Hand-over note after the visit to a hospital-campus operator

They move parcels and supplies between buildings on pavements and ramps, with a tug and a driver. They want a small wheeled delivery robot: a weatherproof, lockable load bay on a battery-driven chassis. We would build 100 a year.

**Duty**
- 500 kg payload, 5 km/h, 12 km of level pavement per charge.
- Ramps of 15° loaded and 20° empty, up and down, none longer than 50 m. It must stay parked there with the power off. Staff must be able to push a dead robot away.
- Turning radius 2.5 m.

**Limits**
- At most 1.75 m long, 1.0 m wide when running straight, 1.5 m high and 400 kg empty.
- At least 100 mm clear underneath, standing loaded.
- Site rules: 48 V, 2 kW rated drive.

**Load bay**
- Parcels 450 × 250 mm in section must go in over a sill no higher than 950 mm.
- Staff want to see what is inside before unlocking. Sender and receiver must both get in, even if the robot is dead.
- Their lashing eyes have M8 threads.

**Surroundings**
- Outdoors, −20 to +40 °C. IP54 for the chassis and electrics; rain stays out of the bay.
- People walk around it, so a stop button must cut the drive without relying on software.

**It must work with**
- their computer: CAN and 24 V on a five-pole, A-coded M12 plug;
- their 2.4 GHz handset;
- their 54.6 V, 10 A chargers.

**Money and shop**
Works cost should stay under €14,000, and tooling under €40,000 in all. We are light-vehicle builders. We have no laminating room, and a full-height body of this length won't fit our plastics plant in one piece, or even in two.

**Design reasoning**

**What a loaded ramp asks of the wheels**

1. **Load case.** I budget 335 kg empty and calculate with 850 kg laden. On 15° the slope pulls with 850 × 9.81 × sin 15° = 2160 N. On 460 mm tyres that is 496 N·m to hold, and about 530 N·m to climb with 2 % rolling drag.

2. **Steered front wheels, not skid steering.** Skid steering saves the linkage. But turning on the spot at a friction of 0.7 takes 0.7 × 8340 N × 0.35 m = 2040 N·m about the middle. That is 2620 N per side, or 600 N·m at each side's wheels. A 2.5 m radius doesn't need it. Ackermann steering at 32° inner lock puts the turning centre 700/tan 32° + 310 = 1430 mm from the robot's middle, and the outer front corner sweeps about 2.15 m.

3. **One geared motor, not two hub motors.** Direct hub motors would need 265 N·m each, and a parking brake of that size each. A 2 kW motor at 3000 rpm gives 6.4 N·m; through 50.1:1 at 92 % the axle gets 295 N·m rated and 737 N·m for a minute. Steep ramps are climbed at 1 km/h, so 50 m take 3 minutes at up to 530 N·m. A motor good only for its minute at the peak would get (530/737)² × 3 = 1.6 times the heat it can take. So ours is ordered for 12 N·m over 3 minutes as well, which is 553 N·m at the axle, and its controller for the 120 × 12/16 = 90 A that this draws. A spring-applied brake of only 11 N·m on the motor holds 551 N·m at the wheels. Each half shaft takes half the peak: 369 N·m in its 20 mm neck is 235 MPa in shear, so it is hardened 42CrMo4.

4. **Brakes at the rear only.** Front brakes would allow steep descents nose first, but add two brakes and their controls. I leave them out for cost. A ramp sensor in the nose and a tilt sensor stop the robot short of 7° nose down. Steeper ramps are descended in reverse, nose uphill, at 1 km/h.

**Keeping four wheels on rough paving**

5. **Sprung rigid axles.** Unsprung axles would lift a wheel on uneven ground. Independent suspension needs more joints and jointed drive shafts. Each axle hangs on four 290 mm links, one lateral rod and two coil-over dampers with 30 mm of travel each way. A 168 N/mm spring sinks 1226/168 = 7 mm under its share of the payload, and carries 530 + 30 × 168 = 5.6 kN at full bump.

6. **Servo on the front beam.** On the frame, axle travel would steer the wheels. The servo gives 200 N·m, 400 peak; steering at a standstill should take about 90, still to be tested. Folded S700MC forks hold hardened 20 mm kingpins. A bump that bottoms a front spring would bring a web of S355 to about its yield; it takes this one to about half. The sheet must be of a make that may be bent to twice its thickness. Taper roller bearings carry the front hubs.

**Battery, electrics and load in one stack**

7. **Welded tube frame.** A folded-sheet tub would need many stiffeners at its point loads. Sawn 40 × 40 × 3 S235 tube needs only a jig, and keeps the mass down. The main rails' tops lie at 585 mm and the load deck at 790 mm.

8. **Battery low, electrics under the deck.** The 48 V, 40 Ah pack sits between the links, where it keeps the centre of mass down. Its cradle comes out below on four bolts. The sealed electrical box stands between main frame and deck, under two hatch leaves of about 9 kg each. Fuses, isolator and charge gauge sit behind a flap in the nose, reachable with the bay full.

**A large skin that shrinks in frost**

9. **Rotomoulded polyethylene.** We can't laminate, and injection tools of this size would break the tooling budget. Even without the lower body, the 5 mm upper shell is too large for our plant, so it is moulded in two parts, joined 310 mm right of the middle.
   - Over 40 K the skin moves 0.63 % against steel, 4.6 mm at the corner screws. Slots pointing to the middle allow 5.5 mm each way round steel sleeves.
   - Polyethylene creeps, so two hoops and a ridge tube prop the roof.

**A bay that shows its load and opens when dead**

10. **Clear door in the nose.** The door is 10 mm polycarbonate, stiff enough to press its seal without a frame of its own. The clear way is 544 × 304 mm, its sill at 841 mm. A clear pane closes the left side's window. An electric lock would allow remote opening, but not on a dead robot; a keyed quarter-turn lock still opens then. The brake's pull handle stands just inside the door.

11. **Stop circuit.** Two stop buttons in series, one on the tail and one on the nose, feed both the contactor's coil and the brake. Pressing either cuts both drives and closes the brake without software. One on the tail alone would be out of reach from ahead.

**How the pieces are made, at 100 a year**
- Frame and axle tubes: sawn, welded in jigs, powder coated. Crash bars and hoops: bent tube.
- Plates, brackets, deck, box and lid: laser-cut, folded where needed. No press tools.
- Knuckles, hubs, kingpins, half shafts, bells and bearing housings: turned. Fork faces and bearing seats are cut after welding, which would pull them out of line.
- Link and steering rods: sawn hexagon bar, tapped at both ends.
- Shells: rotomoulded closed, then routed open. Ledge, ribs, door, side pane and lenses: routed sheet.
- Gaskets and pads: laser-cut foam.
- Bought: motor, reducer, brake, servo, dampers, rod ends, wheels, bearings, battery, controllers, hinges, lock, flap, sensors and lights. The vehicle controller is our own board.

**Cables**
- They leave the box through glands and are tied to the frame every 150 mm. Those to the axles hang in free bows that follow the travel.
- A Bowden cable runs from the pull handle to the brake.

**Order of assembly**
1. Weld and coat the frame; hang dampers and upper links.
2. Build both axles on the bench, lift them in, and fit lower links and lateral rods.
3. Bolt on the crash bars. Strap the battery into its cradle and jack it up.
4. Fit the electrical box, harness, the service panel's units, deck and roof frame.
5. Fit the wheels and set the toe.
6. Lower the white body over the frame, then the finished upper shell, and screw both down.
7. Test drive, brake and stop circuit.

For service, the hatch leaves lift out with the shell in place.

**Check against the brief**
- Payload 500 kg: to be tested. The wheels are rated 400 kg at 25 km/h; a rear one carries about 355 kg on the laden climb, and for a moment about 410 if a stop while backing down lifts the front wheels, which the wheels' maker must confirm for 1 km/h. Frame and deck need a load test.
- 48 V, 2 kW, 5 km/h: met; 58 rpm at the wheel is 2890 rpm at the motor.
- 12 km: to be tested. The pack holds 1920 Wh, or 160 Wh/km; rolling drag at 2 % takes 46.
- Ramps upward: missed laden, for want of load weighing, else to be tested. Nose first the torque isn't shown yet: a laden 50 m climb takes up to 530 of the 553 N·m that the motor gives for 3 minutes, but the 2 % rolling drag in it is a guess, and 3 % would leave nothing spare. The drag must be measured, and the 3-minute ratings of motor and controller raised if need be. Stability is to be tested too. It needs the load's centre amidships or ahead, and no more than 250 mm above the deck; with a full load 50 mm aft, a stop while backing down rears the robot. It must weigh where its load lies, and refuse to set off with it too far back. How it weighs has to be worked out, and so has the limit, for the highest load that fits, as weighing doesn't show height.
- Ramps downward: missed nose first beyond 7°. In reverse, missed laden for want of the same weighing, else to be tested, as a stop there is the worst case for tipping. Question to the buyer: will backing down do, or must we add front brakes?
- Parking: missed. Nose uphill, new linings hold 551 against 496 N·m, but 11 % is too little for linings that wear. A second such brake must close after the first, at standstill, even when the power fails, so that stops grow no harsher; the handle must free both. The left tyre leaves no room for it behind the first, so it must sit right of the reducer, on a lengthened input shaft. How to delay it without power, and how one pull frees both, has to be worked out. Moving a dead robot: to be tested. The door's key gives access to the release, which has to be held pulled; laden, rolling drag alone takes about 170 N on the level, and gear friction adds to it.
- Turning radius: met, about 2.15 m.
- Size: met; about 1570 long over the nose's stop button and the aerial, 905 wide running straight, 1336 high. At full lock the inner front tyre stands out about 75 mm.
- Mass: met on the 335 kg budget. The pieces may add up to 350 kg; to be weighed.
- Ground clearance: met; 131 mm under the loaded frame, before tyre squash.
- Parcels, sill, view and locking: met; 450 × 250 mm passes the 544 × 304 mm way, the sill is at 841 of 950 mm, and the lock's two keys let in both sender and receiver, even on a dead robot. Twelve M8 lashing points: met.
- −20 to +40 °C: met for the shells' shrinkage in frost; the dark upper shell in hot sun, battery and electronics to be tested. LiFePO4 mustn't be charged below 0 °C, and the pack has no heater; the buyer must tell us whether they charge indoors, or it needs one.
- IP54 and a dry bay: to be tested.
- Stop button: met by the circuit, and within reach from ahead and behind. CAN and 24 V: met for the plug, a five-pole, A-coded M12 socket on the tail; its 24 V is fused at 1.5 A, which has to be checked against their computer's draw. Handset: its pairing with the receiver is to be tested. Chargers: met; 54.6 V is 3.64 V on each of the 48 V pack's 15 cells, the inlet takes 16 A, and every robot comes with a plug for our inlet, its pilot contact bridged to minus, to be fitted to a charger's lead.
- Cost and tooling: not costed; before release, the parts and labour must be added up against €14,000, and the three shell moulds and the jigs against €40,000. Laser-cut and sawn steel, rotomoulding, rear-only brakes and bought drive units serve them.

Other weak spots I accept: the roof will sag a few millimetres over the years; changing the side pane means cutting a weld; the raised service flap blocks the door. A bump that bottoms a front spring needs a test, and the forks' welds need a trial.

**Not yet safe on a ramp**

The model that follows has no load weighing and no second brake yet. Both hold up its release, and so do the trial of the forks' welds and the costing.

design.py (build123d, millimetres) builds the pieces and their assembly, and ends with product, the parts list, where each made piece names the folder of its shop programs. Its other words: bodies: what moves as one, the first standing still; joins: how the copies of a body hold; joints: a tree, each at 0 in the pose drawn; stops: copies that meet at the end of a range; loops: pins that close a linkage; couples: gears, screws, belts and cables; rolls: how it runs on the floor; springs: their two ends; cables: drawn only; order: each copy with the way it comes from, and how far; show: about six seconds of the product at work; along: threaded on before the wire is fixed; carries: the load of its use; yearly: how many are made in a year; spec: the ratings, loads, sizes and flows of such a product; drives: what moves each axis; tools: tool points with their payload. Part 1 of 5:

FILE: design.py
"""Delivery robot: a moulded body on a drive-by-wire chassis with Ackermann front steering and a driven rear axle."""

import contextlib
import functools
import math

from build123d import *

# +x is the rear, -y the left side; the origin lies on the floor, midway between the axles.

# ---------------------------------------------------------------- main sizes
WHEELBASE, TRACK, TYRE_D = 700, 780, 460
AXLE_X, AXLE_Z = WHEELBASE / 2, TYRE_D / 2
ENDS = SIDES = (-1, 1)  # front, rear; left, right

# ---------------------------------------------------------------- body shells
HALF_LENGTH, HALF_WIDTH, ROOF_Z, SEAM_Z, SKIRT_Z = 750, 445, 1336, 596, 160
SHELL_WALL = 5
JOINT_Y = 310  # the upper shell is too large to mould whole: its right side slips over the bay's ledge, and is welded on and scraped flush
CROWN, EDGE_R = 12, 72  # rise of roof and ends across the width; long edges
SEAM_R = 8  # the powder needs round edges at the seam
NOSE_R, BROW_R, TAIL_R = 2200, 210, 200  # side view: raked front, front and rear roof corners
WAIST, TUCK_R = 12, 7000  # upright band each side of the seam; the ends of the lower body curve in toward the skirt
ARCH_X, ARCH_Z, ARCH_R = 358, 228, 276
LIP_Z, LIP_R, LIP_H, LIP_SLOPE, LIP_BLEND = 248, 293, 7.5, 28, 30
SILL_Z, FOOT_BLEND = 246, 20  # top of the sill; where lips, sill and bumpers run into the walls
BUMPER_TOP, BUMPER_HALF, BUMPER_LEAN, BUMPER_R, BUMPER_SLOPE, BUMPER_BLEND = 422, 345, 15, 70, 30, 60
BUMPER_RAKE, BUMPER_X = 4, {1: 742, -1: 741}  # the crest leans out from the skirt
SIDE_WINDOW, SIDE_WINDOW_Z = (336, 226), 1066
FRONT_WINDOW, FRONT_WINDOW_Z = (580, 340), 995
CUTTER_R = 4  # corners of routed openings
LIGHT_TIP, LIGHT_KNEE, LIGHT_TAIL, LIGHT_Z, LIGHT_H = -500, -418, 476, 605, 43
SHELL_FLANGE, FLANGE_R, TRIM = 45, 4, 16  # inner flanges at the seam; waste that is cut off a moulding
FITTING_Y, FITTING_Z, SOCKET_HOLE, SWITCH_HOLE = 110, 750, 48, 22.5  # round fittings on the tail: left the user's socket, right the stop button's guard
GUARD_H, GUARD_FLOOR, STOP_H = 22, 2, 30  # the red head of the stop button stands 10 proud of its guard, twice its stroke
FLAP_Z, FLAP_OPENING = 695, (400, 120)  # a flap in the nose, before the service panel
FLAP_FRAME, FLAP_T, FLAP_HINGE, FLAP_SWING = (440, 160, 4), 5, (66, 9.05), 150  # the hinge lies so far above the flap's middle and off the wall
FLAP_KNUCKLE, FLAP_EAR, FLAP_SEAT, FLAP_SCREWS = 300, 15, 4, [(side * 211, FLAP_Z + z) for side in SIDES for z in (-50, 50)]
SENSOR_Y, SENSOR_DIP = -270, 25  # beside the flap, the ramp sensor looks down at the ground ahead; on the flap's other side sits the nose's stop button
INLET_X, INLET_Z, INLET_D = 428, 745, 84  # the charging inlet's flat cap, on the right side
VENT_SCREWS = {-1: [(-550, 1094), (-535, 685), (525, 685)], 1: [(-550, 1094)]}  # black screws close the mouldings' vent holes
RIB, RIB_PITCH, RIB_FOOT, RIB_Z = (6, 10), 113, 830, (948, 1092, 1236)  # a grid of ribs stiffens the bay's side walls
RIB_GRIDS = {-1: (-365, 365), 1: [12 + 3 * RIB_PITCH * k for k in (-1, 0, 1)]}  # the powder can't form them: they are welded on in panels
AERIAL_Y, AERIAL_HOLE, BUTTON_Y, BUTTON_HOLE, SWITCH_Z = -5, 6.5, 75, 28, 503
BODY_BOLT_X, BODY_BOLT_Y = (-596, -96, 96, 596), 416  # a driver passes beside the tyres
# Over 40 K the shells move 0.63 % against the steel, 4.6 at the corner screws. These clamp steel sleeves, in slots that point to the middle.
# A rubber mount round each sleeve presses both flanges up against the light rail: squeezed by 3, it takes up their scatter of 1.6 and lets them slide.
BODY_SLEEVE, SLEEVE_SLOT, BODY_MOUNT = (6.4, 10, 22), (21, 11), (10.5, 28, 15)
BRACKET_Z = SEAM_Z + SHELL_WALL - BODY_SLEEVE[2]
RAIL_SCREW_X, RAIL_SINK = (-30, 30), 9.2  # the light rails are fast to the shell at mid-length only
DIFFUSER_T, DIFFUSER_PROUD, DIFFUSER_GAP = 12, 1, 1.5  # the gap takes the scatter of the flange that the rail stands on
LIGHT_FLOAT = 1.5  # more gap at each end of a lens, as the polyethylene shrinks onto it in frost
DIFFUSER_THREAD, DIFFUSER_SLOT = 8.2, 5.4  # slots let the acrylic expand
LED_LENGTH, LED_CAP, LED_LEAD_H = 820, (8, 10, 6), 4  # a strip's lead leaves its end cap so far above the rail
BAY_LED, BAY_LED_Y, BAY_LED_LEAD, BAY_LED_SCREW = (700, 16), 425, 335, 360  # the bay lights lie on the ledge; their leads and screws go down through it
LED_POCKET, LED_LEAD_X, LED_LEAD_HOLE = (872, 14, 7), 425, 8  # the lead's hole lies beyond the strip, within the pocket
LED_Z, DIFFUSER_SCREWS = LIGHT_Z + LIGHT_H / 2, [(x, LIGHT_Z + LIGHT_H - 8) for x in (-390, -130, 130, 390)]
LIGHT_RAIL, LIGHT_RAIL_FOOT, LIGHT_RAIL_H = 1230, 32, 50
LIGHT_RAIL_Y = HALF_WIDTH + DIFFUSER_PROUD - DIFFUSER_T

# ---------------------------------------------------------------- the bay's clear door and side pane
# Seen from ahead, the door's x points to its hinges at the robot's left, y up the nose, and z out of its face.
DOOR_SINK, DOOR_FRAME_T, DOOR_RIM, HINGE_STILE, DOOR_FIT, DOOR_LEAD_IN = 10, 25, 6, 28, 0.05, 1  # the flat frame lies so far behind the middle of the nose's bulge
DOOR_T, DOOR_GAP, DOOR_SEAT, DOOR_SWING = 10, 4, 18, 180  # the gap lets the polyethylene shrink in frost
DOOR_SEAL, SEAL_INSET, SEAL_GAP = (10, 10), 5, 7  # the seal is squeezed by 30 %
HINGE_ROOM, HINGE_Y, HINGE_HEAD_Z, NUT_RELIEF, DOOR_HOLE = 20, 110, 6.3, (15, 3), 6  # the door runs on past its seal for the hinges' nuts; wide holes let it expand
HINGE_X, HINGE_POCKET, HINGE_PLAY = FRONT_WINDOW[0] / 2 + HINGE_ROOM - DOOR_GAP / 2, 4, 0.4  # pockets in door and frame line the hinges up
HINGE, HINGE_BARREL, HINGE_PIN, HINGE_SPLIT, HINGE_PITCH, HINGE_HOLE, HINGE_SINK = (50, 50, 6), 13, 6, 31, 30, 5.3, 10.6  # torque hinge 50 x 50 for M5
DOOR_BUFFER, BUFFER_X = (20, 17, 6), HINGE_X - 60  # wide open, the door lands on the shell with it
LOCK_X, LOCK_NECK, LOCK_HOLE, LOCK_HEAD, LOCK_PLUG = -242, (22, 20), (22.5, 20.2), (28, 5), 14  # quarter-turn lock M22 and its standard cut-out, with their flats
LOCK_CAM, CAM_LEAD_IN, LOCK_TURN = (45, 24, 4), (9, 4), 90
PANE_T, PANE_LAP, PANE_PLAY, PANE_GAP = 5, 10, 2, 4  # the gap squeezes the foam gasket by a third
PANE_FRAME_W, PANE_FRAME_T = 20, 15

# ---------------------------------------------------------------- frame
TUBE, TUBE_WALL, TUBE_R, STRUT = 40, 3, 5, 30
THIN, SHEET, DECK_T, PLATE, THICK, HEAVY = 1.52, 3.04, 4.76, 6.35, 9.53, 12.7  # stock gauges
CLEAR = {3: 3.4, 4: 4.5, 5: 5.5, 6: 6.6, 8: 9, 10: 11, 12: 12.5}  # holes for screws
COARSE_HOLE = 7  # for the M6 screws whose pitch spans the welded frame
CLINCH = {4: 5.4, 6: 8.7}  # holes for self-clinching nuts
RIVET_HOLE, RIVET_SINK, WELD_NUT_HOLE, WELD_STUD_HOLE = 9, 10, 10.5, 8  # for rivet nuts M6, weld nuts DIN 929 M8 and weld studs ISO 13918 M6
FRAME_X, FRAME_Y, DECK_Z = 640, 360, 790  # centre lines of the outer tubes; top of the load deck
MAIN_TOP = SEAM_Z - SHELL_WALL - PLATE
MAIN_UNDER, DECK_UNDER = MAIN_TOP - TUBE, DECK_Z - DECK_T - TUBE
BOX_MEMBER_X, DECK_MEMBER_X, FLOOR_Z = 205, 290, 140
CROSS_LENGTH = 2 * FRAME_Y - TUBE
DECK_SCREWS_X, DECK_GRID = [end * x for end in ENDS for x in (50, 230, 350, 600)], [(end * x, y) for end in ENDS for x in (200, 400) for y in (-250, 0, 250)]
DECK_RIB, DECK_RIB_X, FINGER_SLOT, FINGER_X = (CROSS_LENGTH - 20, 40), 15, (100, 28), 110  # the middle of the deck is a hatch of two leaves
DECK_GAP, LEDGE_LAP, HATCH_PLAY = 2, 10, 5  # a ledge in the upper shell laps over the deck's edge, but stands back from the hatch
LEDGE_Z, LEDGE_PLAY, CLEAT = DECK_Z + DECK_GAP, 4, (60, 20, 24)  # it lies on cleats, clear of the moulded walls; the gap drains the bay
LEDGE_TOP, CLEAT_Z, CLEAT_X, CLEAT_Y = LEDGE_Z + SHELL_WALL, LEDGE_Z - CLEAT[1] / 2, (-520, -55, 55, 520), 270
NOSE_LEAN = round(math.degrees(math.asin((CLEAT_Z - SEAM_Z - WAIST) / NOSE_R)), 1)
STAY_Z, STAY_GAP, PLUG_HEAD = 208, 1.5, 5  # two stays back the sills
BRACKET = (40, 56)
CRASH_Z, CRASH_D, CRASH_WALL, CRASH_BOLTS = 400, 38, 3, (-40, 40)
CRASH_HALF, CRASH_R, CRASH_SWEEP, CRASH_TAIL = 250, 100, 35, 80
HOOP_X, HOOP_Y, HOOP_TUBE, HOOP_WALL, HOOP_R, HOOP_TOP = 450, 316, 25, 2, 90, ROOF_Z - 14
HOOP_FOOT, HOOP_SCREWS, HOOP_PAD = (90, 40), (-32, 32), (160, HOOP_TUBE, 12)
RIDGE_LENGTH, RIDGE_PAD_X = 2 * HOOP_X - HOOP_TUBE, (-HOOP_X / 2, 0, HOOP_X / 2)  # a padded ridge tube joins the hoops
# Gauge, fuses and isolator stand on a panel across the frame's front, under the deck and behind the flap in the nose.
SERVICE_X, SERVICE_Z, SERVICE_PANEL, GAUGE_HOLE = -FRAME_X - TUBE / 2, 680, (220, 420), 52.4
SERVICE_Y = {"Charge gauge": -150, "Branch fuses": -55, "Main fuse": 55, "Isolator": 150}
FUSE_BOXES, FUSE_FOOT = {"Branch fuses": (44, 64), "Main fuse": (40, 84)}, 34
BATTERY, BEARER, BEARER_Y, TRAY_LIP = (330, 236, 200), 140, 70, 28
BATTERY_Z = FLOOR_Z + TUBE + SHEET
STRAP_W, STRAP_EAR, STRAP_SCREWS, STRAP_PAD = 40, 55, (22, 44), (36, 200, 10)
STRAP_Z = BATTERY_Z + BATTERY[2] + 0.7 * STRAP_PAD[2]  # the foam pad is squeezed by 30 %
# The battery's cradle is bolted up against the feet of the link posts. With the axles on stands it comes out below, on a jack.
CRADLE_Y, CHEEK_T, STRAP_PLAY, TIE_TOP = 130, 7.94, 0.4, FLOOR_Z + TUBE
POST_FOOT, CRADLE_BOLTS, CRADLE_HOLE, DRIVER_HOLE, TIE_PLAY, TIE_LEAD_IN = (50, 38), (-9, 9), 10, 15, 2, (6, 12)

# ---------------------------------------------------------------- suspension
AXLE_D, AXLE_WALL, TRAVEL = 60, 4, 30
LINK, LINK_Y, LINK_Z, LINK_AF, EYE_R = 290, 170, (160, 310), 22, 22
PIVOT_X = AXLE_X - LINK
BALL_D, EYE_D, EYE_W, STUD, ROD_START = 22.23, 32, 12, 54, 33  # rod ends M12
BALL_WIDTH = TUBE - 0.04  # ball and spacers are 39 wide; the shims that fill each welded clevis are drawn as part of them
PLATE_Y = (LINK_Y - TUBE / 2 - PLATE, LINK_Y + TUBE / 2, LINK_Y + 1.5 * TUBE + PLATE)  # inner faces of the three axle plates
DAMPER_Y, DAMPER_LEAN, DAMPER_TOP = LINK_Y + TUBE + PLATE, 12, 618
DAMPER = math.hypot(DAMPER_LEAN, DAMPER_TOP - LINK_Z[1])
DAMPER_TUBE, SPRING_SEATS = (28, 190), (46, DAMPER - 40)
# The payload sinks the main spring by 7; the laden climb takes 15 of the rear axle's travel, and a stop on it 20. At full bump it bears 5560 N, at 600 MPa, 50 clear of solid.
# A light helper spring lies shut on top of it, and at full droop still presses with 40 N; both are drawn as one tube
SPRING_D, SPRING_WIRE, SPRING_COILS, EMPTY_LOAD, SHEAR_MODULUS = 54, 12, 8, 530, 81500
HELPER_RATE, HELPER_STROKE = 3, 40
SPRING_RATE = SHEAR_MODULUS * SPRING_WIRE ** 4 / (8 * SPRING_D ** 3 * SPRING_COILS)
SPRING_FREE = SPRING_SEATS[1] - SPRING_SEATS[0] + EMPTY_LOAD / SPRING_RATE + HELPER_STROKE
SEAT_R, SPIGOT_R = (SPRING_D + SPRING_WIRE) / 2, (SPRING_D - SPRING_WIRE) / 2 - 0.5
LATERAL_X, LATERAL_Z, LATERAL_GAP = AXLE_X + AXLE_D / 2 + TUBE / 2, 410, 25
LATERAL_POST_Y, LATERAL_POST_Z = PLATE_Y[0] - TUBE / 2, AXLE_Z - 25
LATERAL_HANGER_Y, CLEVIS = LATERAL_POST_Y - LINK, 80

# ---------------------------------------------------------------- steering
KINGPIN_Y, KINGPIN_D, KINGPIN_TAIL, LOCK = 310, 20, 16, 32
FORK_GAP, FORK_W, FORK_WEB, FORK_BEND = 84, 64, 44, 19
FORK_STOCK, FORK_FACE, FORK_CUTTER = 1.2, 22, 15.875  # the ears are bent closer, and faced square to the pin after welding, to so far behind it
FORK_EAR, SHIM = THICK - FORK_STOCK, (KINGPIN_D, 28, 3.1)  # the pack of shims under each knuckle is picked for 0.1 of play
BEAM = 2 * (KINGPIN_Y - FORK_WEB - THICK)
HEAD_D, HEAD_HALF, HEAD_SIDE, HEAD_TOP, HEAD_UNDER = 85, 22, 30, 32, 38.8
BUSH = (KINGPIN_D, 23, 25)
ARM_TIP, ARM_W, ARM_KNEE, STEERING_BALL = (123, 42), 36, 60, 24  # the arms lean inward for Ackermann steering
SERVO_X, SERVO_ARM, SERVO_SQUARE, SERVO_SCREW, SERVO_PILOT = -AXLE_X + 45, 105, 22, 44, 60
SERVO_ARM_Z = AXLE_Z + HEAVY / 2 + STEERING_BALL
SERVO_Z, SERVO_BRACKET, SERVO_H = 310, (-40, 103, 170), 225  # top of its bracket; the bracket's ends from the beam, and width
TIE_ROD = 2 * (KINGPIN_Y - ARM_TIP[1])
DRAG_LINK = math.hypot(SERVO_X + SERVO_ARM + AXLE_X - ARM_TIP[0], TIE_ROD / 2)

# ---------------------------------------------------------------- turned outlines (radius, height)
# Knuckle and front hub from the kingpin outward: seal 45 x 62, bearings 32006 and 32005, thread M20 x 1.5.
SPINDLE = [(HEAD_D / 2, -HEAD_HALF), (HEAD_D / 2, HEAD_HALF), (22.5, HEAD_HALF), (22.5, 32), (22, 33), (14.995, 33), (14.995, 51), (12.495, 68), (12.495, 88.5), (12, 89.5), (10, 89.5), (10, 114), (9, 115)]
HUB_R, HUB_FLANGE, PILOT_R, STUD_CIRCLE, STUD_SEAT = 63, 12, 28.95, 100, 13  # four M12 studs on a 100 circle
HUB_FACE = TRACK / 2 - KINGPIN_Y
FRONT_HUB = [(35, 24), (36, 25), (36, HUB_FACE - HUB_FLANGE), (HUB_R - 1, HUB_FACE - HUB_FLANGE), (HUB_R, HUB_FACE - HUB_FLANGE + 1), (HUB_R, HUB_FACE - 1), (HUB_R - 1, HUB_FACE), (PILOT_R, HUB_FACE), (PILOT_R, 97), (PILOT_R - 1, 98)]
# The cups' seats are P7. The inner cup's shoulder is 48.5 across, which clears the cage and lets a drift reach the cup.
FRONT_HUB_BORE = [(31.5, 24), (31, 25), (31, 32.5), (28, 32.5), (27.48, 33.5), (27.48, 50), (24.25, 50), (24.25, 67), (21, 70), (21, 75), (23.48, 75), (23.48, 97), (24, 98)]
SPLIT_PIN_D, SPLIT_PIN_Z = 4, 107
# The nut draws the kingpin's shoulder tight onto the fork's lower ear; the head stands clear of the upper one.
KINGPIN_GRIP, KINGPIN_SHOULDER = FORK_GAP + 2 * FORK_EAR, FORK_GAP + FORK_EAR
KINGPIN = [(14, -6.5), (15, -5.5), (15, -0.5), (9.98, -0.5), (9.98, KINGPIN_SHOULDER - 0.4), (9.58, KINGPIN_SHOULDER), (7.98, KINGPIN_SHOULDER), (7.98, KINGPIN_GRIP - 1), (8, KINGPIN_GRIP - 1), (8, 124.5), (6.5, 126)]
KINGPIN_FLATS, NIPPLE_THREAD, GREASE_WAY, GREASE_PORT = 24, (8, 8), (7, 60), (3, 50)  # diameter and depth; the port opens between the bushes
THREAD_RELIEF = {20: (17.7, 3.15), 16: (13, 4.15)}  # diameter and width
# Rear axle from the middle outward: bearing 6206, circlip DIN 472 62 x 2, two keys DIN 6885 8 x 7 x 40.
CASE_HALF, BELL_FLANGE, BELL_BOLTS, BELL_CIRCLE, SLEEVE = 50, 10, 6, 116, (84, 308)
BELL_THREAD, MOTOR_THREAD = 22.5, 17.5  # in the aluminium case the bells' bolts, tightened to 45 N m, go 2 diameters deep, and the motor's screws 1.9
BELL = [(39.5, CASE_HALF - 3), (39.97, CASE_HALF - 2.5), (39.97, CASE_HALF), (70, CASE_HALF), (70, CASE_HALF + BELL_FLANGE - 1), (69, CASE_HALF + BELL_FLANGE), (43, CASE_HALF + BELL_FLANGE), (34, 96)]
BELL_BORE = [(22, CASE_HALF - 3), (22, SLEEVE[0]), (30.1, SLEEVE[0]), (30.1, 95), (31, 96)]
BEARING_Y, BEARING_W, CIRCLIP_T, CIRCLIP_GROOVE = 334, 16, 2, (65, 2.2)
HOUSING = [(34, 296), (38, 304), (38, 363), (37, 364)]
HOUSING_BORE = [(31, 296), (30.1, 297), (30.1, SLEEVE[1]), (26.5, SLEEVE[1]), (26.5, BEARING_Y), (31, BEARING_Y), (31, 363), (31.5, 364)]
HUB_START, HUB_END = BEARING_Y + BEARING_W, 397
REAR_HUB = [(20, HUB_START), (22.5, HUB_START + 4), (22.5, 367), (30, 370), (30, TRACK / 2 - HUB_FLANGE), *[(r, z + KINGPIN_Y) for r, z in FRONT_HUB[3:8]], (PILOT_R, HUB_END - 1), (PILOT_R - 1, HUB_END)]
REAR_HUB_BORE = [(14.5, HUB_START), (14, HUB_START + 0.5), (14, HUB_END - 0.5), (14.5, HUB_END)]
SPLINE_MODULE, SPLINE_TEETH, SPLINE, SPLINE_FADE = 1.5, 16, (12, 42), 50  # the teeth fade into a neck that lets the hob run out
HALF_SHAFT = [(12.5, SPLINE[0]), (13.5, SPLINE[0] + 1), (13.5, SPLINE[1]), (10, SPLINE_FADE), (10, 60), (17.5, 76), (17.5, BEARING_Y), (15.007, BEARING_Y), (15.007, HUB_START - 1.5), (14.7, HUB_START - 0.5), (13.99, HUB_START - 0.5),
              (13.99, HUB_END - 2), (13.5, HUB_END - 1), (10, HUB_END - 1), (10, 421), (9, 422)]
KEY, KEY_Y, KEY_DEPTH = (8, 7, 40), 373, 4
# Reducer: module, pinion teeth, wheel teeth, where along y, and the way to the next shaft; from the axle toward the motor.
STAGES = ((2.5, 17, 62, (1, 25), 10), (1.75, 17, 63, (-18, 0), -20), (1.25, 17, 63, (-34, -20), 70))
SHAFTS = [Vector(0, 0)]
for module, pinion, wheel, _, angle in STAGES:
    SHAFTS.append(SHAFTS[-1] + Vector(module * (pinion + wheel) / 2, 0).rotate(Axis.Z, angle))
RATIO = math.prod(wheel / pinion for _, pinion, wheel, _, _ in STAGES)
MOTOR_R, MOTOR_L, MOTOR_SCREW, BRAKE_R, BRAKE_L, BRAKE_CIRCLE = 80, 190, 65, 64, 57.4, 112
# The brake's release lever springs back. A Bowden cable lifts it for as long as a handle is pulled, just inside the door.
LEVER, LEVER_W, LEVER_SWING, LEVER_STOP = 90, 16, 24, (44, 3)
HANDLE_X, HANDLE_Y, HANDLE_HOLE, GUIDE_H, GRIP_H = -590, HOOP_Y, 16.5, 60, 98  # in line with the hoops' legs, out of the load's way
LEVER_EYE = Vector(LEVER, 0).rotate(Axis.Z, -LEVER_SWING / 2)
PULL, SHEATH_STOP = round(-2 * LEVER_EYE.Y, 1), (LEVER_EYE.X, 70, BRAKE_L + 3.5)

# ---------------------------------------------------------------- wheels: 12 inch rim, tyre 100/80-12
RIM_R, BEAD_R, RIM_HALF, RIM_CENTRE, SPOKES, TYRE_W = 170, 152.4, 35, 14, 24, 100
TREAD_NOTCHES, NOTCH_W, CAP_RIBS = 60, 4, 12
WHEEL_STUD, CAP_GROOVE = 42, (19, 22)

# ---------------------------------------------------------------- electrical box
BOX, BOX_FLANGE, BOX_BEND, BOX_LAND, BOX_LUG = (470, 520, 130), 20, 1.6, 4, (50, 616)  # the land is for the end plates' welds
GASKET_T, LID_SPACER, LID_LIP = 6, (4.3, 8, 4), 14  # spacers let the foam gasket be squeezed by a third
BOX_SCREWS, BOX_STUDS = ([(end * BOX_MEMBER_X, side * y) for end in ENDS for side in SIDES] for y in (296, 225))
LID_SCREWS = [*[(end * (BOX[0] / 2 + 11), y) for end in ENDS for y in (-210, 0, 210)], *[(x, side * (BOX[1] / 2 + 11)) for side in SIDES for x in (-120, 120)]]
PANEL_Z, BOX_TOP = MAIN_TOP + THIN + THICK, MAIN_TOP + BOX[2] + SHEET
FOOT_T, STANDOFF = 3, 10
# Units on the mounting plate: place, body, and the holes in their feet.
UNITS = {"Motor controller": ((120, -90), (130, 170, 55), [(x, y) for x in (-50, 50) for y in (-93, 93)]),
         "Contactor": ((115, 130), (56, 44, 44), [(0, 30), (-14, -30)]),
         "Terminal block": ((-35, 20), (90, 90, 36), [(-20, 53), (20, -53)]),
         "Converter": ((-160, 0), (80, 60, 32), [(-25, 38), (25, 38), (-25, -38)]),
         "Receiver": ((40, -222), (44, 28, 14), [(-29, 0), (29, 0)])}
# Their terminals, and those of the units on the service panel: tip, way out, and the cable's diameter.
PORTS = {"Motor controller": {"B+": ((15, 105, 62), (0, 1, 0), 9), "B-": ((-30, 105, 62), (0, 1, 0), 9), "return": ((-50, 77, 66), (-1, 0, 0), 5),
                              "U": ((78, 50, 62), (1, 0, 0), 8), "V": ((78, 15, 62), (1, 0, 0), 8), "W": ((78, -20, 62), (1, 0, 0), 8),
                              "sensors": ((76, -55, 30), (1, 0, 0), 6), "CAN": ((-76, -15, 40), (-1, 0, 0), 5), "key": ((-76, 70, 16), (-1, 0, 0), 5)},
         "Contactor": {"in": ((-42, 0, 50), (-1, 0, 0), 9), "out": ((20, -38, 50), (0, -1, 0), 9), "servo in": ((-8, -8, 58), (0, 0, 1), 4), "servo out": ((8, -8, 58), (0, 0, 1), 4), "coil": ((0, 12, 58), (0, 0, 1), 4)},
         "Terminal block": {"branches": ((-55, 35, 26), (-1, 0, 0), 9), "converter": ((-55, -15, 16), (-1, 0, 0), 6), "key": ((55, -40, 16), (1, 0, 0), 5), "return": ((32, -33, 46), (0, 0, 1), 5),
                            "servo in": ((32, 30, 46), (0, 0, 1), 4), "servo out": ((32, 12, 46), (0, 0, 1), 4), "servo": ((-32, 5, 46), (0, 0, 1), 6),
                            "charge": ((-10, 32, 46), (0, 0, 1), 8), "on": ((-10, -33, 46), (0, 0, 1), 5), "pilot": ((-32, -33, 46), (0, 0, 1), 4)},
         "Converter": {"in": ((50, 5, 16), (1, 0, 0), 6), "out": ((25, -15, 42), (0, 0, 1), 5)},
         "Receiver": {"signal": ((-12, 0, 22), (0, 0, 1), 4), "aerial": ((12, 0, 22), (0, 0, 1), 4)},
         "Isolator": {"in": ((-15, 0, -60), (0, 0, -1), 9), "out": ((15, 0, -60), (0, 0, -1), 9)},
         "Main fuse": {"in": ((0, 28, -50), (0, 0, -1), 9), "out": ((10, -28, -50), (0, 0, -1), 9), "branches": ((-10, -28, -50), (0, 0, -1), 9)},
         "Branch fuses": {"in": ((-10, 10, -50), (0, 0, -1), 9), "out": ((10, -15, -50), (0, 0, -1), 9)}}
BOARD, BOARD_AT = (170, 110, 1.6), (-115, -150)
BOARD_HOLES = [(x, y) for x in (-80, 0, 80) for y in (-50, 50)]
PLUGS = {"left light": (-65, -45), "user": (-39, -45), "stop": (-13, -45), "brake": (13, -45), "radio": (65, -45), "ramp": (-72, 10), "nose stop": (-45, 10),
         "pilot": (-65, 45), "servo": (-39, 45), "right light": (-13, 45), "supply": (13, 45), "coil": (39, 45), "drive": (65, 45)}
# Glands: the wall's way out, place along it, height, thread.
GLANDS = {"plus": ((-1, 0), 130, PANEL_Z + 50, 16), "minus": ((-1, 0), 92, PANEL_Z + 62, 16), "branches": ((-1, 0), 55, PANEL_Z + 26, 16), "servo power": ((-1, 0), 25, 675, 12), "servo": ((-1, 0), -70, 660, 12),
          "U": ((1, 0), -40, PANEL_Z + 62, 16), "V": ((1, 0), -75, PANEL_Z + 62, 16), "W": ((1, 0), -110, PANEL_Z + 62, 16), "sensors": ((1, 0), -145, PANEL_Z + 30, 12),
          "left light": ((0, -1), -180, 650, 12), "user": ((0, -1), -154, 695, 12), "stop": ((0, -1), -128, 660, 12), "brake": ((0, -1), -102, 640, 12), "on": ((0, -1), -45, 680, 12),
          "aerial": ((0, -1), 52, 680, 12), "right light": ((0, 1), -128, 695, 12), "charge": ((0, 1), -45, 685, 16), "ramp": ((-1, 0), -140, 680, 12),
          "nose stop": ((0, 1), -160, 695, 12)}
UP, DOWN = (Align.CENTER, Align.CENTER, Align.MIN), (Align.CENTER, Align.CENTER, Align.MAX)


# ================================================================ sections that several pieces share
def half_section(outside, inside=None):
    """Half the section of a turned piece, to be revolved about z; without an inside it reaches the axis."""
    inside = inside or [(0, outside[0][1]), (0, outside[-1][1])]
    with BuildSketch(Plane.XZ) as section:
        Polygon(*outside, *reversed(inside), align=None)
    return section.sketch


def ring_section(bore, outside, low, high):
    return half_section([(outside / 2, low), (outside / 2, high)], [(bore / 2, low), (bore / 2, high)])


def tube_section(size=TUBE, wall=TUBE_WALL, corner=TUBE_R):
    with BuildSketch() as section:
        RectangleRounded(size, size, corner)
        RectangleRounded(size - 2 * wall, size - 2 * wall, corner - wall, mode=Mode.SUBTRACT)
    return section.sketch


def bent_section(middle, thickness, radius):
    """Sheet bent at right angles along the points of its middle line, with that inside radius."""
    points = [Vector(p) for p in middle]
    lefts = [(b - a).normalized().rotate(Axis.Z, 90) * thickness / 2 for a, b in zip(points, points[1:])]
    shifts = [lefts[0], *(a + b for a, b in zip(lefts, lefts[1:])), lefts[-1]]
    with BuildSketch() as section:
        Polygon(*[p + s for p, s in zip(points, shifts)], *[p - s for p, s in zip(points, shifts)][::-1], align=None)
        for point, shift, before, after in zip(points[1:], shifts[1:], lefts, lefts[1:]):
            inward = shift * math.copysign(1, before.cross(after).Z)
            fillet(section.vertices().sort_by_distance(point + inward)[0], radius)
            fillet(section.vertices().sort_by_distance(point - inward)[0], radius + thickness)
    return section.sketch


def round_outline(*circles):
    """The taut outline round circles (x, y, radius) that are given anticlockwise."""
    spans = []
    for (x0, y0, r0), (x1, y1, r1) in zip(circles, circles[1:] + circles[:1]):
        a, b = Vector(x0, y0), Vector(x1, y1)
        out = (b - a).normalized().rotate(Axis.Z, -math.degrees(math.acos((r0 - r1) / (b - a).length)))
        spans.append((a + out * r0, b + out * r1))
    with BuildSketch() as outline:
        with BuildLine():
            for (a, b), (c, _) in zip(spans, spans[1:] + spans[:1]):
                Line(a, b)
                TangentArc(b, c, tangent=b - a)
        make_face()
    return outline.sketch


def spline_outline(module, teeth, play=0):
    """An involute spline with 20 degree flanks; play widens it into the mating bore."""
    pitch, pressure = module * teeth / 2, math.radians(20)
    base, root, tip = pitch * math.cos(pressure), pitch - 1.25 * module + play, pitch + module + play
    involute = lambda angle: math.tan(angle) - angle
    half = lambda r: math.pi / 2 / teeth + involute(pressure) - involute(math.acos(min(base / r, 1))) + play / r
    point = lambda r, angle: (r * math.cos(angle), r * math.sin(angle))
    with BuildSketch() as outline:
        with BuildLine():
            for middle in (2 * math.pi * k / teeth for k in range(teeth)):
                for flank in (-1, 1):
                    low, *curve = [point(r, middle + flank * half(r)) for r in (root, base, (base + tip) / 2, tip)]
                    Line(low, curve[0])
                    ThreePointArc(*curve)
                ThreePointArc(point(tip, middle - half(tip)), point(tip, middle), point(tip, middle + half(tip)))
                ThreePointArc(point(root, middle + half(root)), point(root, middle + math.pi / teeth), point(root, middle + 2 * math.pi / teeth - half(root)))
        make_face()
    return outline.sketch


# ================================================================ body shells
def crown_radius():
    """Radius of the arc across roof and ends that rises CROWN between the two rounded edges."""
    return ((HALF_WIDTH - EDGE_R) ** 2 + CROWN ** 2) / (2 * CROWN) + EDGE_R


def plan_outline(half_length, inset=0):
    """The body seen from above: flat sides, crowned ends, round corners."""
    with BuildSketch() as plan:
        Rectangle(2 * half_length + 10, 2 * (HALF_WIDTH - inset))
        for end in ENDS:
            with Locations((end * (half_length - crown_radius()), 0)):
                Circle(crown_radius() - inset, mode=Mode.INTERSECT)
        fillet([v for v in plan.vertices() if abs(v.Y) > 1], EDGE_R - inset)
    return plan.sketch


def ridge(depth, foot):
    """The upper shell's middle line seen from the left, so deep under its skin: nose, brow, roof and tail."""
    waist = SEAM_Z + WAIST
    rake = math.asin((ROOF_Z - BROW_R - waist) / (NOSE_R - BROW_R))
    brow = Vector(NOSE_R - HALF_LENGTH - (NOSE_R - BROW_R) * math.cos(rake), ROOF_Z - BROW_R)
    with BuildLine(mode=Mode.PRIVATE) as line:
        band = Line((depth - HALF_LENGTH, foot), (depth - HALF_LENGTH, waist))
        nose = RadiusArc(band @ 1, brow + Vector(-math.cos(rake), math.sin(rake)) * (BROW_R - depth), NOSE_R - depth)
        corner = RadiusArc(nose @ 1, (brow.X, ROOF_Z - depth), BROW_R - depth)
        roof = Line(corner @ 1, (HALF_LENGTH - TAIL_R, ROOF_Z - depth))
        tail = RadiusArc(roof @ 1, (HALF_LENGTH - depth, ROOF_Z - TAIL_R), TAIL_R - depth)
        Line(tail @ 1, (HALF_LENGTH - depth, foot))
    return line.wire()


@functools.cache
def upper_form(inset=0):
    """The closed upper shell, or with an inset its room: one crowned section swept along the ridge."""
    band = CROWN + EDGE_R + 10
    section, path, inner = plan_outline(HALF_LENGTH, inset), ridge(0, SEAM_Z + inset), ridge(band - 5, SEAM_Z + inset)
    with BuildPart() as form:
        with BuildSketch(Plane.XY.offset(SEAM_Z + inset)):
            add(section)
            with Locations((-HALF_LENGTH, 0)):
                Rectangle(2 * band, 3 * HALF_WIDTH, mode=Mode.INTERSECT)
        sweep(path=Plane.XZ * path)
        with BuildSketch(Plane.XZ):
            make_face([*inner.edges(), Edge.make_line(inner @ 0, inner @ 1)])
        extrude(amount=HALF_WIDTH - inset, both=True)
        fillet(form.faces().sort_by(Axis.Z)[0].edges(), FLANGE_R if inset else SEAM_R)
    return form.part


def bumper_plane(end):
    rake = math.radians(BUMPER_RAKE if end > 0 else BUMPER_RAKE * 0.7)
    return Plane((end * BUMPER_X[end], 0, SKIRT_Z), x_dir=(0, end, 0), z_dir=(end * math.cos(rake), 0, -math.sin(rake)))


def bumper_form(end, inset):
    """The raised panel on one end: a round-shouldered trapezium with sloping, blended flanks."""
    slope, lean, deep = math.radians(BUMPER_SLOPE), math.tan(math.radians(BUMPER_LEAN)), 32
    shrink, high, low = inset * math.tan(slope / 2), BUMPER_TOP - SKIRT_Z, -90
    with BuildSketch() as crest:
        Polygon((-BUMPER_HALF + low * lean, low), (BUMPER_HALF - low * lean, low), (BUMPER_HALF - high * lean, high), (high * lean - BUMPER_HALF, high), align=None)
        fillet(crest.vertices().group_by(Axis.Y)[-1], BUMPER_R)
        offset(amount=(deep - inset) / math.tan(slope) - shrink, kind=Kind.INTERSECTION)
    with BuildPart() as bumper:
        with BuildSketch(Plane.XY.offset(-deep)):
            add(crest.sketch)
        extrude(amount=deep - inset, taper=90 - BUMPER_SLOPE)
        fillet([e for e in bumper.faces().sort_by(Axis.Z)[-1].edges() if e.center().Y > 0], BUMPER_BLEND - inset)
    return bumper_plane(end) * bumper.part


def lips_form(inset):
    """Both arch lips of one side and the sill between them, standing on z = 0 with y upward."""
    slope, deep, foot = math.radians(LIP_SLOPE), 12, SKIRT_Z - 60
    shrink = inset * math.tan(slope / 2)

    def flank(start, edge):
        with BuildSketch(mode=Mode.PRIVATE) as section:
            Polygon((start, LIP_H - inset), (start, -deep), (edge - shrink + (deep + LIP_H - inset) / math.tan(slope), -deep), (edge - shrink, LIP_H - inset), align=None)
            fillet(section.vertices().group_by(Axis.Y)[-1].sort_by(Axis.X)[-1], LIP_BLEND - inset)
        return section.sketch

    lip, sill = flank(0, LIP_R), flank(foot, SILL_Z)
    with BuildPart() as lips:
        for end in ENDS:
            with BuildSketch(Plane.XZ.offset(-LIP_Z).shift_origin((end * ARCH_X, LIP_Z, 0))):
                add(lip)
            revolve(axis=Axis((end * ARCH_X, LIP_Z, 0), (0, 0, 1)), revolution_arc=180)
            with BuildSketch(Plane.XZ.offset(-LIP_Z).shift_origin((end * ARCH_X, LIP_Z, 0))):
                add(lip)
                mirror(about=Plane.YZ)
            extrude(amount=LIP_Z - foot)
        with BuildSketch(Plane.YZ):
            add(sill)
        extrude(amount=ARCH_X, both=True)
    return lips.part


def lower_form(inset=0):
    """The closed lower body as it leaves the mould, or with an inset its room."""
    floor, waist = SKIRT_Z - TRIM + inset, SEAM_Z - WAIST
    plan, lips = plan_outline(HALF_LENGTH, inset), lips_form(inset)
    raised = [Plane((0, side * HALF_WIDTH, 0), x_dir=(-side, 0, 0), z_dir=(0, side, 0)) * lips for side in SIDES] + [bumper_form(end, inset) for end in ENDS]
    with BuildPart() as form:
        with BuildSketch(Plane.XY.offset(waist)):
            add(plan)
        extrude(amount=WAIST - inset)
        fillet(form.faces().sort_by(Axis.Z)[-1].edges(), FLANGE_R if inset else SEAM_R)
        for end in ENDS:
            with BuildSketch(Plane.XY.offset(waist)):
                add(plan)
                with Locations((end * HALF_LENGTH, 0)):
                    Rectangle(HALF_LENGTH, 3 * HALF_WIDTH, mode=Mode.INTERSECT)
            revolve(axis=Axis((end * (HALF_LENGTH - TUCK_R), 0, waist), (0, end, 0)), revolution_arc=math.degrees(waist / TUCK_R))
        with Locations((0, 0, waist / 2)):
            Box(1.5 * HALF_LENGTH, 2 * (HALF_WIDTH - inset), waist)
        plain = form.part
        add(raised)
        split(bisect_by=Plane.XY.offset(floor))
        fillet([e for e in new_edges(plain, *raised, combined=form.part) if e.center().Z > SKIRT_Z], FOOT_BLEND + inset)
    return form.part


def light_outline(gap=0, longer=0):
    """A light strip seen from the left, with its slanted tip."""
    with BuildSketch() as light:
        Polygon((LIGHT_TIP - longer, LIGHT_Z), (LIGHT_TAIL + longer, LIGHT_Z), (LIGHT_TAIL + longer, LIGHT_Z + LIGHT_H), (LIGHT_KNEE - longer, LIGHT_Z + LIGHT_H), align=None)
        fillet(light.vertices(), CUTTER_R)
        if gap:
            offset(amount=-gap)
    return light.sketch


def flange_outline():
    return plan_outline(HALF_LENGTH, SHELL_FLANGE)


def sleeve_slots(*sides):
    with BuildSketch() as slots:
        for x, y in [(x, side * BODY_BOLT_Y) for side in sides for x in BODY_BOLT_X]:
            with Locations((x, y)):
                SlotOverall(*SLEEVE_SLOT, rotation=math.degrees(math.atan2(y, x)))
    return slots.sketch


def side_wall(side, x, z):
    """A place on a flat side of the upper shell, its z pointing out and its y up."""
    return Plane((x, side * HALF_WIDTH, z), x_dir=(-side, 0, 0), z_dir=(0, side, 0))


def tail_wall(y, z):
    """The plane that touches the rear wall at that place, its z pointing out."""
    across, down = math.asin(y / crown_radius()), math.asin(max(SEAM_Z - WAIST - z, 0) / TUCK_R)
    x = HALF_LENGTH - crown_radius() * (1 - math.cos(across)) - TUCK_R * (1 - math.cos(down))
    return Plane((x, y, z), x_dir=(-math.sin(across), math.cos(across), 0), z_dir=(math.cos(across) * math.cos(down), math.sin(across) * math.cos(down), -math.sin(down)))


def nose_wall(y, z):
    """The plane that touches the upper shell's nose at that place, its z pointing out and its y up."""
    across = math.asin(y / crown_radius())
    radius = NOSE_R - crown_radius() * (1 - math.cos(across))
    up = math.asin((z - SEAM_Z - WAIST) / radius)
    out = Vector(-math.cos(across) * math.cos(up), math.sin(across), math.cos(across) * math.sin(up))
    return Plane((NOSE_R - HALF_LENGTH - radius * math.cos(up), y, z), x_dir=Vector(0, 0, 1).cross(out), z_dir=out)


def upper_part(side):
    """The shell on one side of its welded joint."""
    outside, room, flange, slots, light = upper_form(), upper_form(SHELL_WALL), flange_outline(), sleeve_slots(side), light_outline(longer=LIGHT_FLOAT)
    with BuildPart() as shell:
        add(outside)
        add(room, mode=Mode.SUBTRACT)
        split(bisect_by=Plane((0, JOINT_Y, 0), z_dir=(0, side, 0)))
        with BuildSketch(Plane.XY.offset(SEAM_Z)):
            add(flange)
            add(slots)
        extrude(amount=2 * SHELL_WALL, both=True, mode=Mode.SUBTRACT)
        with Locations([Location((x, side * BODY_BOLT_Y, SEAM_Z), (180, 0, 0)) for x in RAIL_SCREW_X]):
            CounterSinkHole(CLEAR[4] / 2, RAIL_SINK / 2, 2 * SHELL_WALL, 90)
        with BuildSketch(Plane.XZ):
            add(light)
        extrude(amount=-side * (HALF_WIDTH + 1), mode=Mode.SUBTRACT)
        with Locations([side_wall(side, x, z) for x, z in VENT_SCREWS[side]]):
            Hole(CLEAR[8] / 2, 2 * SHELL_WALL)
    return shell.part


def door_outline(inset, longer=0):
    """The front opening drawn in by inset, and so much longer toward the hinges."""
    wide, high = (size - 2 * inset for size in FRONT_WINDOW)
    with BuildSketch() as outline, Locations((longer / 2, 0)):
        RectangleRounded(wide + longer, high, CUTTER_R + max(DOOR_GAP - inset, 1))
    return outline.sketch


def door_frame_outline(play=0):
    return door_outline(-DOOR_RIM - play, HINGE_ROOM + HINGE_STILE - DOOR_RIM)


DOOR_PLANE = nose_wall(0, FRONT_WINDOW_Z).offset(-DOOR_SINK)
SHELL_HOLES = [(tail_wall(-FITTING_Y, FITTING_Z), SOCKET_HOLE), (tail_wall(FITTING_Y, FITTING_Z), SWITCH_HOLE), (nose_wall(SENSOR_Y, FLAP_Z), BUTTON_HOLE), (nose_wall(-SENSOR_Y, FLAP_Z), SWITCH_HOLE),
               *[(nose_wall(*place), CLEAR[4]) for place in FLAP_SCREWS]]

def make_upper_shell():
    blank, doorway = upper_part(-1), door_frame_outline(DOOR_FIT)
    with BuildPart() as shell:
        add(blank)
        with BuildSketch(Plane.XZ), Locations((0, SIDE_WINDOW_Z)):
            RectangleRounded(*SIDE_WINDOW, CUTTER_R)
        extrude(amount=HALF_WIDTH + 1, mode=Mode.SUBTRACT)
        with BuildSketch(Plane.YZ), Locations((0, FLAP_Z)):
            RectangleRounded(*FLAP_OPENING, CUTTER_R)
        extrude(amount=-HALF_LENGTH - 1, mode=Mode.SUBTRACT)
        with BuildSketch(DOOR_PLANE):
            add(doorway)
        extrude(amount=DOOR_FRAME_T, both=True, mode=Mode.SUBTRACT)
        for wall, d in SHELL_HOLES:
            with Locations(wall):
                Hole(d / 2, 2 * SHELL_WALL)
    return shell.part


def make_side_panel():
    blank = upper_part(1)
    with BuildPart() as panel:
        add(blank)
        with Locations(side_wall(1, INLET_X, INLET_Z)):
            Hole(SOCKET_HOLE / 2, 2 * SHELL_WALL)
    return panel.part


LEDGE_HOLES = {d: [(end * x, side * BAY_LED_Y) for end in ENDS for side in SIDES] for d, x in ((CLEAR[4], BAY_LED_SCREW), (LED_LEAD_HOLE, BAY_LED_LEAD))}


def make_bay_ledge():
    """Welded onto cleats in the upper shell, it keeps parcels in and spray out, and carries the bay lights."""
    rake = NOSE_R - math.sqrt(NOSE_R ** 2 - (LEDGE_TOP - SEAM_Z - WAIST) ** 2)
    walls = plan_outline(HALF_LENGTH - rake / 2, SHELL_WALL + LEDGE_PLAY)
    with BuildPart() as ledge:
        with BuildSketch():
            with Locations((rake / 2, 0)):
                add(walls)
            RectangleRounded(RAIL - DECK_GAP - 2 * LEDGE_LAP, 2 * FRAME_Y + TUBE - 2 * LEDGE_LAP, 2 * LEDGE_LAP, mode=Mode.SUBTRACT)
            RectangleRounded(2 * (DECK_MEMBER_X + HATCH_PLAY), 2 * (FRAME_Y + HATCH_PLAY) + TUBE, LEDGE_LAP, mode=Mode.SUBTRACT)
        extrude(amount=SHELL_WALL)
        for d, places in LEDGE_HOLES.items():
            with Locations(places):
                Hole(d / 2)
    return ledge.part


def cleat(lean):
    """A block that stands out along z from a wall with that lean; y is upward."""
    with BuildPart() as block:
        Box(*CLEAT[:2], 2 * CLEAT[2])
        split(bisect_by=Plane.XY.rotated((lean, 0, 0)))
    return block.part


def make_ledge_cleat():
    return cleat(0)


def make_nose_cleat():
    return cleat(NOSE_LEAN)


def make_wall_ribs():
    """One panel of the grid, with the wall on z = 0 and y upward: three uprights and three rails."""
    width, depth = RIB
    with BuildPart() as ribs:
        with BuildSketch() as grid:
            with Locations([(k * RIB_PITCH, RIB_FOOT) for k in (-1, 0, 1)]):
                Rectangle(width, RIB_Z[-1] - RIB_FOOT, align=(Align.CENTER, Align.MIN))
            with Locations([(0, z) for z in RIB_Z]):
                Rectangle(3 * RIB_PITCH - 1, width)
            fillet([v for v in grid.vertices() if abs(v.X) < RIB_PITCH + width and v.Y > RIB_FOOT + 1], CUTTER_R + 1)
        extrude(amount=depth)
    return ribs.part


def make_flap_frame():
    """Flange and spigot, with the hinge's ears, pin and stop. It draws the wall flat, but is drawn to the wall's curve."""
    seat, (up, out), slope = nose_wall(0, FLAP_Z), FLAP_HINGE, math.tan(math.radians(180 - FLAP_SWING))
    nose, screws = seat.to_local_coords(upper_form()), [seat.location.inverse() * nose_wall(*place).location * Pos(0, 0, FLAP_SEAT) for place in FLAP_SCREWS]
    with BuildPart() as frame:
        with BuildSketch(Plane.XY.offset(FLAP_FRAME[2])):
            RectangleRounded(*FLAP_FRAME[:2], 16)
        extrude(amount=-3 * FLAP_FRAME[2])
        add(nose, mode=Mode.SUBTRACT)
        for wall, mode in ((1, Mode.ADD), (4, Mode.SUBTRACT)):
            with BuildSketch(Plane.XY.offset(FLAP_FRAME[2])):
                RectangleRounded(*[size - 2 * wall for size in FLAP_OPENING], CUTTER_R + 2)
            extrude(amount=-18, mode=mode)
        with Locations(screws):
            Cylinder(4.5, 10, align=UP, mode=Mode.SUBTRACT)
            Hole(CLEAR[4] / 2, 10)
        with Locations(Location((0, up, out), (0, 90, 0))):
            Cylinder(2, FLAP_KNUCKLE + 2 * FLAP_EAR)
        with BuildSketch(*[Plane.YZ.offset(side * (FLAP_KNUCKLE + FLAP_EAR + 0.4) / 2) for side in SIDES]), Locations((up, out)):
            Circle(4.5)
            Rectangle(9, out - 2, align=(Align.CENTER, Align.MAX))
        extrude(amount=FLAP_EAR / 2, both=True)
        with BuildSketch(Plane.YZ):
            Polygon((up + 6, 2), (up + 13, 2), (up + 13, out + 13 * slope), (up + 6, out + 6 * slope), align=None)
        extrude(amount=40, both=True)
    return frame.part


def make_flap():
    """Hinged at the top, so that it sheds rain; a lip at the bottom takes the fingers."""
    (up, out), (wide, high) = FLAP_HINGE, FLAP_OPENING
    with BuildPart() as flap:
        with BuildSketch(Plane.XY.offset(out)):
            RectangleRounded(wide + 4, high - 2, 8)
            Rectangle(FLAP_KNUCKLE, up, align=(Align.CENTER, Align.MIN))
        extrude(amount=-FLAP_T)
        with Locations((0, 3 - high / 2, out)):
            Box(80, 4, FLAP_T, align=UP)
        with Locations(Location((0, up, out), (0, 90, 0))):
            Cylinder(FLAP_T, FLAP_KNUCKLE)
            Hole(2.03)
    return flap.part


# The screws of the leaves on the frame (1) and on the door (-1).
HINGE_SCREWS = {leaf: [(HINGE_X + leaf * HINGE_PITCH / 2, end * HINGE_Y + k * HINGE_PITCH / 2) for end in ENDS for k in (-1, 1)] for leaf in (1, -1)}


def hinge_pockets(inset=0):
    with BuildSketch() as pockets, Locations([(HINGE_X, end * HINGE_Y) for end in ENDS]):
        RectangleRounded(*[size + 2 * (HINGE_PLAY - inset) for size in HINGE[:2]], CUTTER_R)
    return pockets.sketch


def make_door_frame():
    """Welded into the nose: a rebate with a flat seat for the seal, and a wider stile for the hinges."""
    outside, rebate, opening, pockets = door_frame_outline(), door_outline(0, HINGE_ROOM), door_outline(DOOR_SEAT), hinge_pockets()
    with BuildPart() as frame:
        extrude(outside, amount=-DOOR_FRAME_T)
        chamfer(frame.edges().group_by(Axis.Z)[-1], DOOR_LEAD_IN)
        extrude(rebate, amount=-DOOR_T - SEAL_GAP, mode=Mode.SUBTRACT)
        extrude(opening, amount=-DOOR_FRAME_T, mode=Mode.SUBTRACT)
        extrude(pockets, amount=-HINGE_POCKET, mode=Mode.SUBTRACT)
        with Locations(HINGE_SCREWS[1]):
            Hole(CLEAR[5] / 2)
        with BuildSketch(Plane.XY.offset(-DOOR_T - SEAL_GAP)), Locations(HINGE_SCREWS[-1]):
            Circle(NUT_RELIEF[0] / 2)
        extrude(amount=-NUT_RELIEF[1], mode=Mode.SUBTRACT)
    return frame.part


def lock_outline(d, flats):
    with BuildSketch() as outline:
        Circle(d / 2)
        Rectangle(2 * d, flats, mode=Mode.INTERSECT)
        fillet([v for v in outline.vertices() if abs(v.Y) > 1], CUTTER_R + 1)
    return outline.sketch


def make_door():
    """Clear polycarbonate, thick enough to press its seal without a frame of its own."""
    outline, lock, pockets = door_outline(DOOR_GAP, HINGE_ROOM), lock_outline(*LOCK_HOLE), hinge_pockets()
    with BuildPart() as door:
        extrude(outline, amount=-DOOR_T)
        chamfer(door.edges().group_by(Axis.Z)[-1], DOOR_LEAD_IN)
        with BuildSketch(), Locations((LOCK_X, 0)):
            add(lock)
        extrude(amount=-DOOR_T, mode=Mode.SUBTRACT)
        extrude(pockets, amount=-HINGE_POCKET, mode=Mode.SUBTRACT)
        with Locations(HINGE_SCREWS[-1]):
            Hole(DOOR_HOLE / 2)
    return door.part


def make_door_seal():
    """A hollow D section with its adhesive back on z = 0; drawn solid and at its free height."""
    wide, high = DOOR_SEAL
    with BuildPart() as seal:
        with BuildSketch():
            RectangleRounded(*[size - 2 * SEAL_INSET for size in FRONT_WINDOW], wide + CUTTER_R)
            RectangleRounded(*[size - 2 * (SEAL_INSET + wide) for size in FRONT_WINDOW], CUTTER_R, mode=Mode.SUBTRACT)
        extrude(amount=-high)
        fillet(seal.edges().group_by(Axis.Z)[0], 0.4 * wide)
    return seal.part


def hinge_leaf(leaf, low, high):
    """A leaf on z = 0 toward that side of x; its barrel reaches from low to high along the pin."""
    (wide, long, thick), inner = HINGE, HINGE_BARREL / 2 + 0.3
    with BuildPart() as part:
        with Locations((leaf * (wide / 2 + inner) / 2, 0)):
            Box(wide / 2 - inner, long, thick, align=UP)
        fillet(part.edges().filter_by(Axis.Z).sort_by(lambda e: leaf * e.center().X)[-2:], 3)
        with Locations((leaf * inner / 2, (low + high) / 2)):
            Box(inner, high - low, thick, align=UP)
        with Locations(Location((0, (low + high) / 2, HINGE_BARREL / 2), (90, 0, 0))):
            Cylinder(HINGE_BARREL / 2, high - low)
        with Locations(Location((0, 0, HINGE_BARREL / 2), (90, 0, 0))):
            if leaf > 0:
                Cylinder(HINGE_PIN / 2, long - 1)
            else:
                Hole(HINGE_PIN / 2 + 0.02)
        with Locations([(leaf * HINGE_PITCH / 2, k * HINGE_PITCH / 2, thick) for k in (-1, 1)]):
            CounterSinkHole(HINGE_HOLE / 2, HINGE_SINK / 2, thick, 90)
    return part.part


def make_hinge_fixed_leaf():
    return hinge_leaf(1, -HINGE[1] / 2, HINGE_SPLIT - HINGE[1] / 2)


def make_hinge_moving_leaf():
    return hinge_leaf(-1, HINGE_SPLIT - HINGE[1] / 2 + 0.2, HINGE[1] / 2)


def make_door_buffer():
    foot, tip, high = DOOR_BUFFER
    return turned([(tip / 2, -high), (foot / 2, 0)])


def make_lock_barrel():
    """Its head seals on the door's face at z = 0; two flats keep it from turning."""
    neck = lock_outline(*LOCK_NECK)
    with BuildPart() as barrel:
        Cylinder(LOCK_HEAD[0] / 2, LOCK_HEAD[1], align=UP)
        chamfer(barrel.edges().group_by(Axis.Z)[-1], 2)
        extrude(neck, amount=0.2 - DOOR_FRAME_T)
        Hole(LOCK_PLUG / 2 + 0.05)
    return barrel.part


def make_lock_cam():
    """The plug with its keyway, and the cam that reaches behind the frame; its bent flanks draw the door in against the seal. Drawn as one."""
    (long, wide, thick), (ramp, rise) = LOCK_CAM, CAM_LEAD_IN
    face = [(-wide / 2, rise), (ramp - wide / 2, 0), (wide / 2 - ramp, 0), (wide / 2, rise)]
    with BuildPart() as cam:
        with BuildSketch(Plane.YZ):
            Polygon(*[(y, -DOOR_FRAME_T - back - thick) for y, back in face], *[(y, -DOOR_FRAME_T - back) for y, back in face[::-1]], align=None)
        extrude(amount=-long)
        with Locations((0, 0, -DOOR_FRAME_T)):
            Cylinder(wide / 2, thick, align=DOWN)
            Cylinder(LOCK_PLUG / 2, DOOR_FRAME_T + LOCK_HEAD[1], align=UP)
        with BuildSketch(Plane.XY.offset(-DOOR_FRAME_T - thick)):
            RegularPolygon(ACROSS_FLATS[6] / 2, 6, major_radius=False)
        extrude(amount=-4)  # the cam's screw
        with Locations((0, 0, LOCK_HEAD[1])):
            Box(2.3, 8, 16, align=DOWN, mode=Mode.SUBTRACT)
    return cam.part


def pane_outline(wider=0):
    """The side opening, so much wider all round."""
    with BuildSketch() as outline:
        RectangleRounded(*[size + 2 * wider for size in SIDE_WINDOW], CUTTER_R + wider)
    return outline.sketch


def make_side_pane():
    outline = pane_outline(PANE_LAP)
    with BuildPart() as pane:
        extrude(outline, amount=PANE_T)
    return pane.part


def make_pane_gasket():
    """Stuck to the pane, it fills the frame's rebate, and so centres the pane in it. Drawn at its free thickness."""
    outline, opening = pane_outline(PANE_LAP + PANE_PLAY), pane_outline()
    with BuildPart() as gasket:
        extrude(outline, amount=GASKET_T)
        extrude(opening, amount=GASKET_T, mode=Mode.SUBTRACT)
    return gasket.part


def make_pane_frame():
    """Glue doesn't take on polyethylene: welded to the wall's inside at z = 0, this rebated frame presses the pane onto its gasket."""
    outside, rebate, opening = pane_outline(PANE_FRAME_W), pane_outline(PANE_LAP + PANE_PLAY), pane_outline()
    with BuildPart() as frame:
        extrude(outside, amount=-PANE_FRAME_T)
        extrude(rebate, amount=-PANE_GAP - PANE_T, mode=Mode.SUBTRACT)
        extrude(opening, amount=-PANE_FRAME_T, mode=Mode.SUBTRACT)
    return frame.part


def make_lower_body():
    outside, room, flange, slots = lower_form(), lower_form(SHELL_WALL), flange_outline(), sleeve_slots(*SIDES)
    with BuildPart() as body:
        add(outside)
        add(room, mode=Mode.SUBTRACT)
        split(bisect_by=Plane.XY.offset(SKIRT_Z))
        with BuildSketch(Plane.XY.offset(SEAM_Z)):
            add(flange)
            add(slots)
        extrude(amount=2 * SHELL_WALL, both=True, mode=Mode.SUBTRACT)
        with BuildSketch(Plane.XZ), Locations([(end * ARCH_X, ARCH_Z) for end in ENDS]):
            Circle(ARCH_R)
            Rectangle(2 * ARCH_R, ARCH_Z, align=(Align.CENTER, Align.MAX))
        extrude(amount=HALF_WIDTH + 2 * LIP_H, both=True, mode=Mode.SUBTRACT)
        for y, d in ((AERIAL_Y, AERIAL_HOLE), (BUTTON_Y, BUTTON_HOLE)):
            with Locations(tail_wall(y, SWITCH_Z)):
                Hole(d / 2, 2 * SHELL_WALL)
    return body.part


def diffuser(side):
    """Opal lens with its back on z = 0; a pocket there takes the LED strip."""
    outline = light_outline(DIFFUSER_GAP)
    with BuildPart() as lens:
        with BuildSketch():
            add(outline if side < 0 else mirror(outline, Plane.YZ, mode=Mode.PRIVATE))
        extrude(amount=DIFFUSER_T)
        with BuildSketch(), Locations((0, LED_Z)):
            SlotOverall(*LED_POCKET[:2])
        extrude(amount=LED_POCKET[2], mode=Mode.SUBTRACT)
        with Locations([Location(at, (180, 0, 0)) for at in DIFFUSER_SCREWS]):
            Hole(1.5, DIFFUSER_THREAD)
            Hole(1.25, DIFFUSER_THREAD + 0.5)
    return lens.part


def make_diffuser_left():
    return diffuser(-1)


def make_diffuser_right():
    return diffuser(1)


def make_light_rail():
    """Angle inside the shell: it carries the light strip, and its foot, with clinch nuts, holds the flanges down. Its heel lies along x."""
    section = bent_section([(LIGHT_RAIL_FOOT, SHEET / 2), (SHEET / 2, SHEET / 2), (SHEET / 2, LIGHT_RAIL_H)], SHEET, SHEET)
    foot, inset = SEAM_Z + SHELL_WALL, LIGHT_RAIL_Y - BODY_BOLT_Y
    with BuildPart() as rail:
        with BuildSketch(Plane.YZ):
            add(section)
        extrude(amount=LIGHT_RAIL / 2, both=True)
        for d, places in ((CLINCH[6], BODY_BOLT_X), (CLINCH[4], RAIL_SCREW_X)):
            with Locations([(x, inset, SHEET) for x in places]):
                Hole(d / 2, SHEET)
        with BuildSketch(Plane.XZ):
            with Locations([(x, z - foot) for x, z in DIFFUSER_SCREWS]):
                SlotOverall(DIFFUSER_SLOT, CLEAR[3])
            with Locations((LED_LEAD_X, LED_Z - foot)):
                Circle(LED_LEAD_HOLE / 2)
        extrude(amount=-SHEET, mode=Mode.SUBTRACT)
    return rail.part
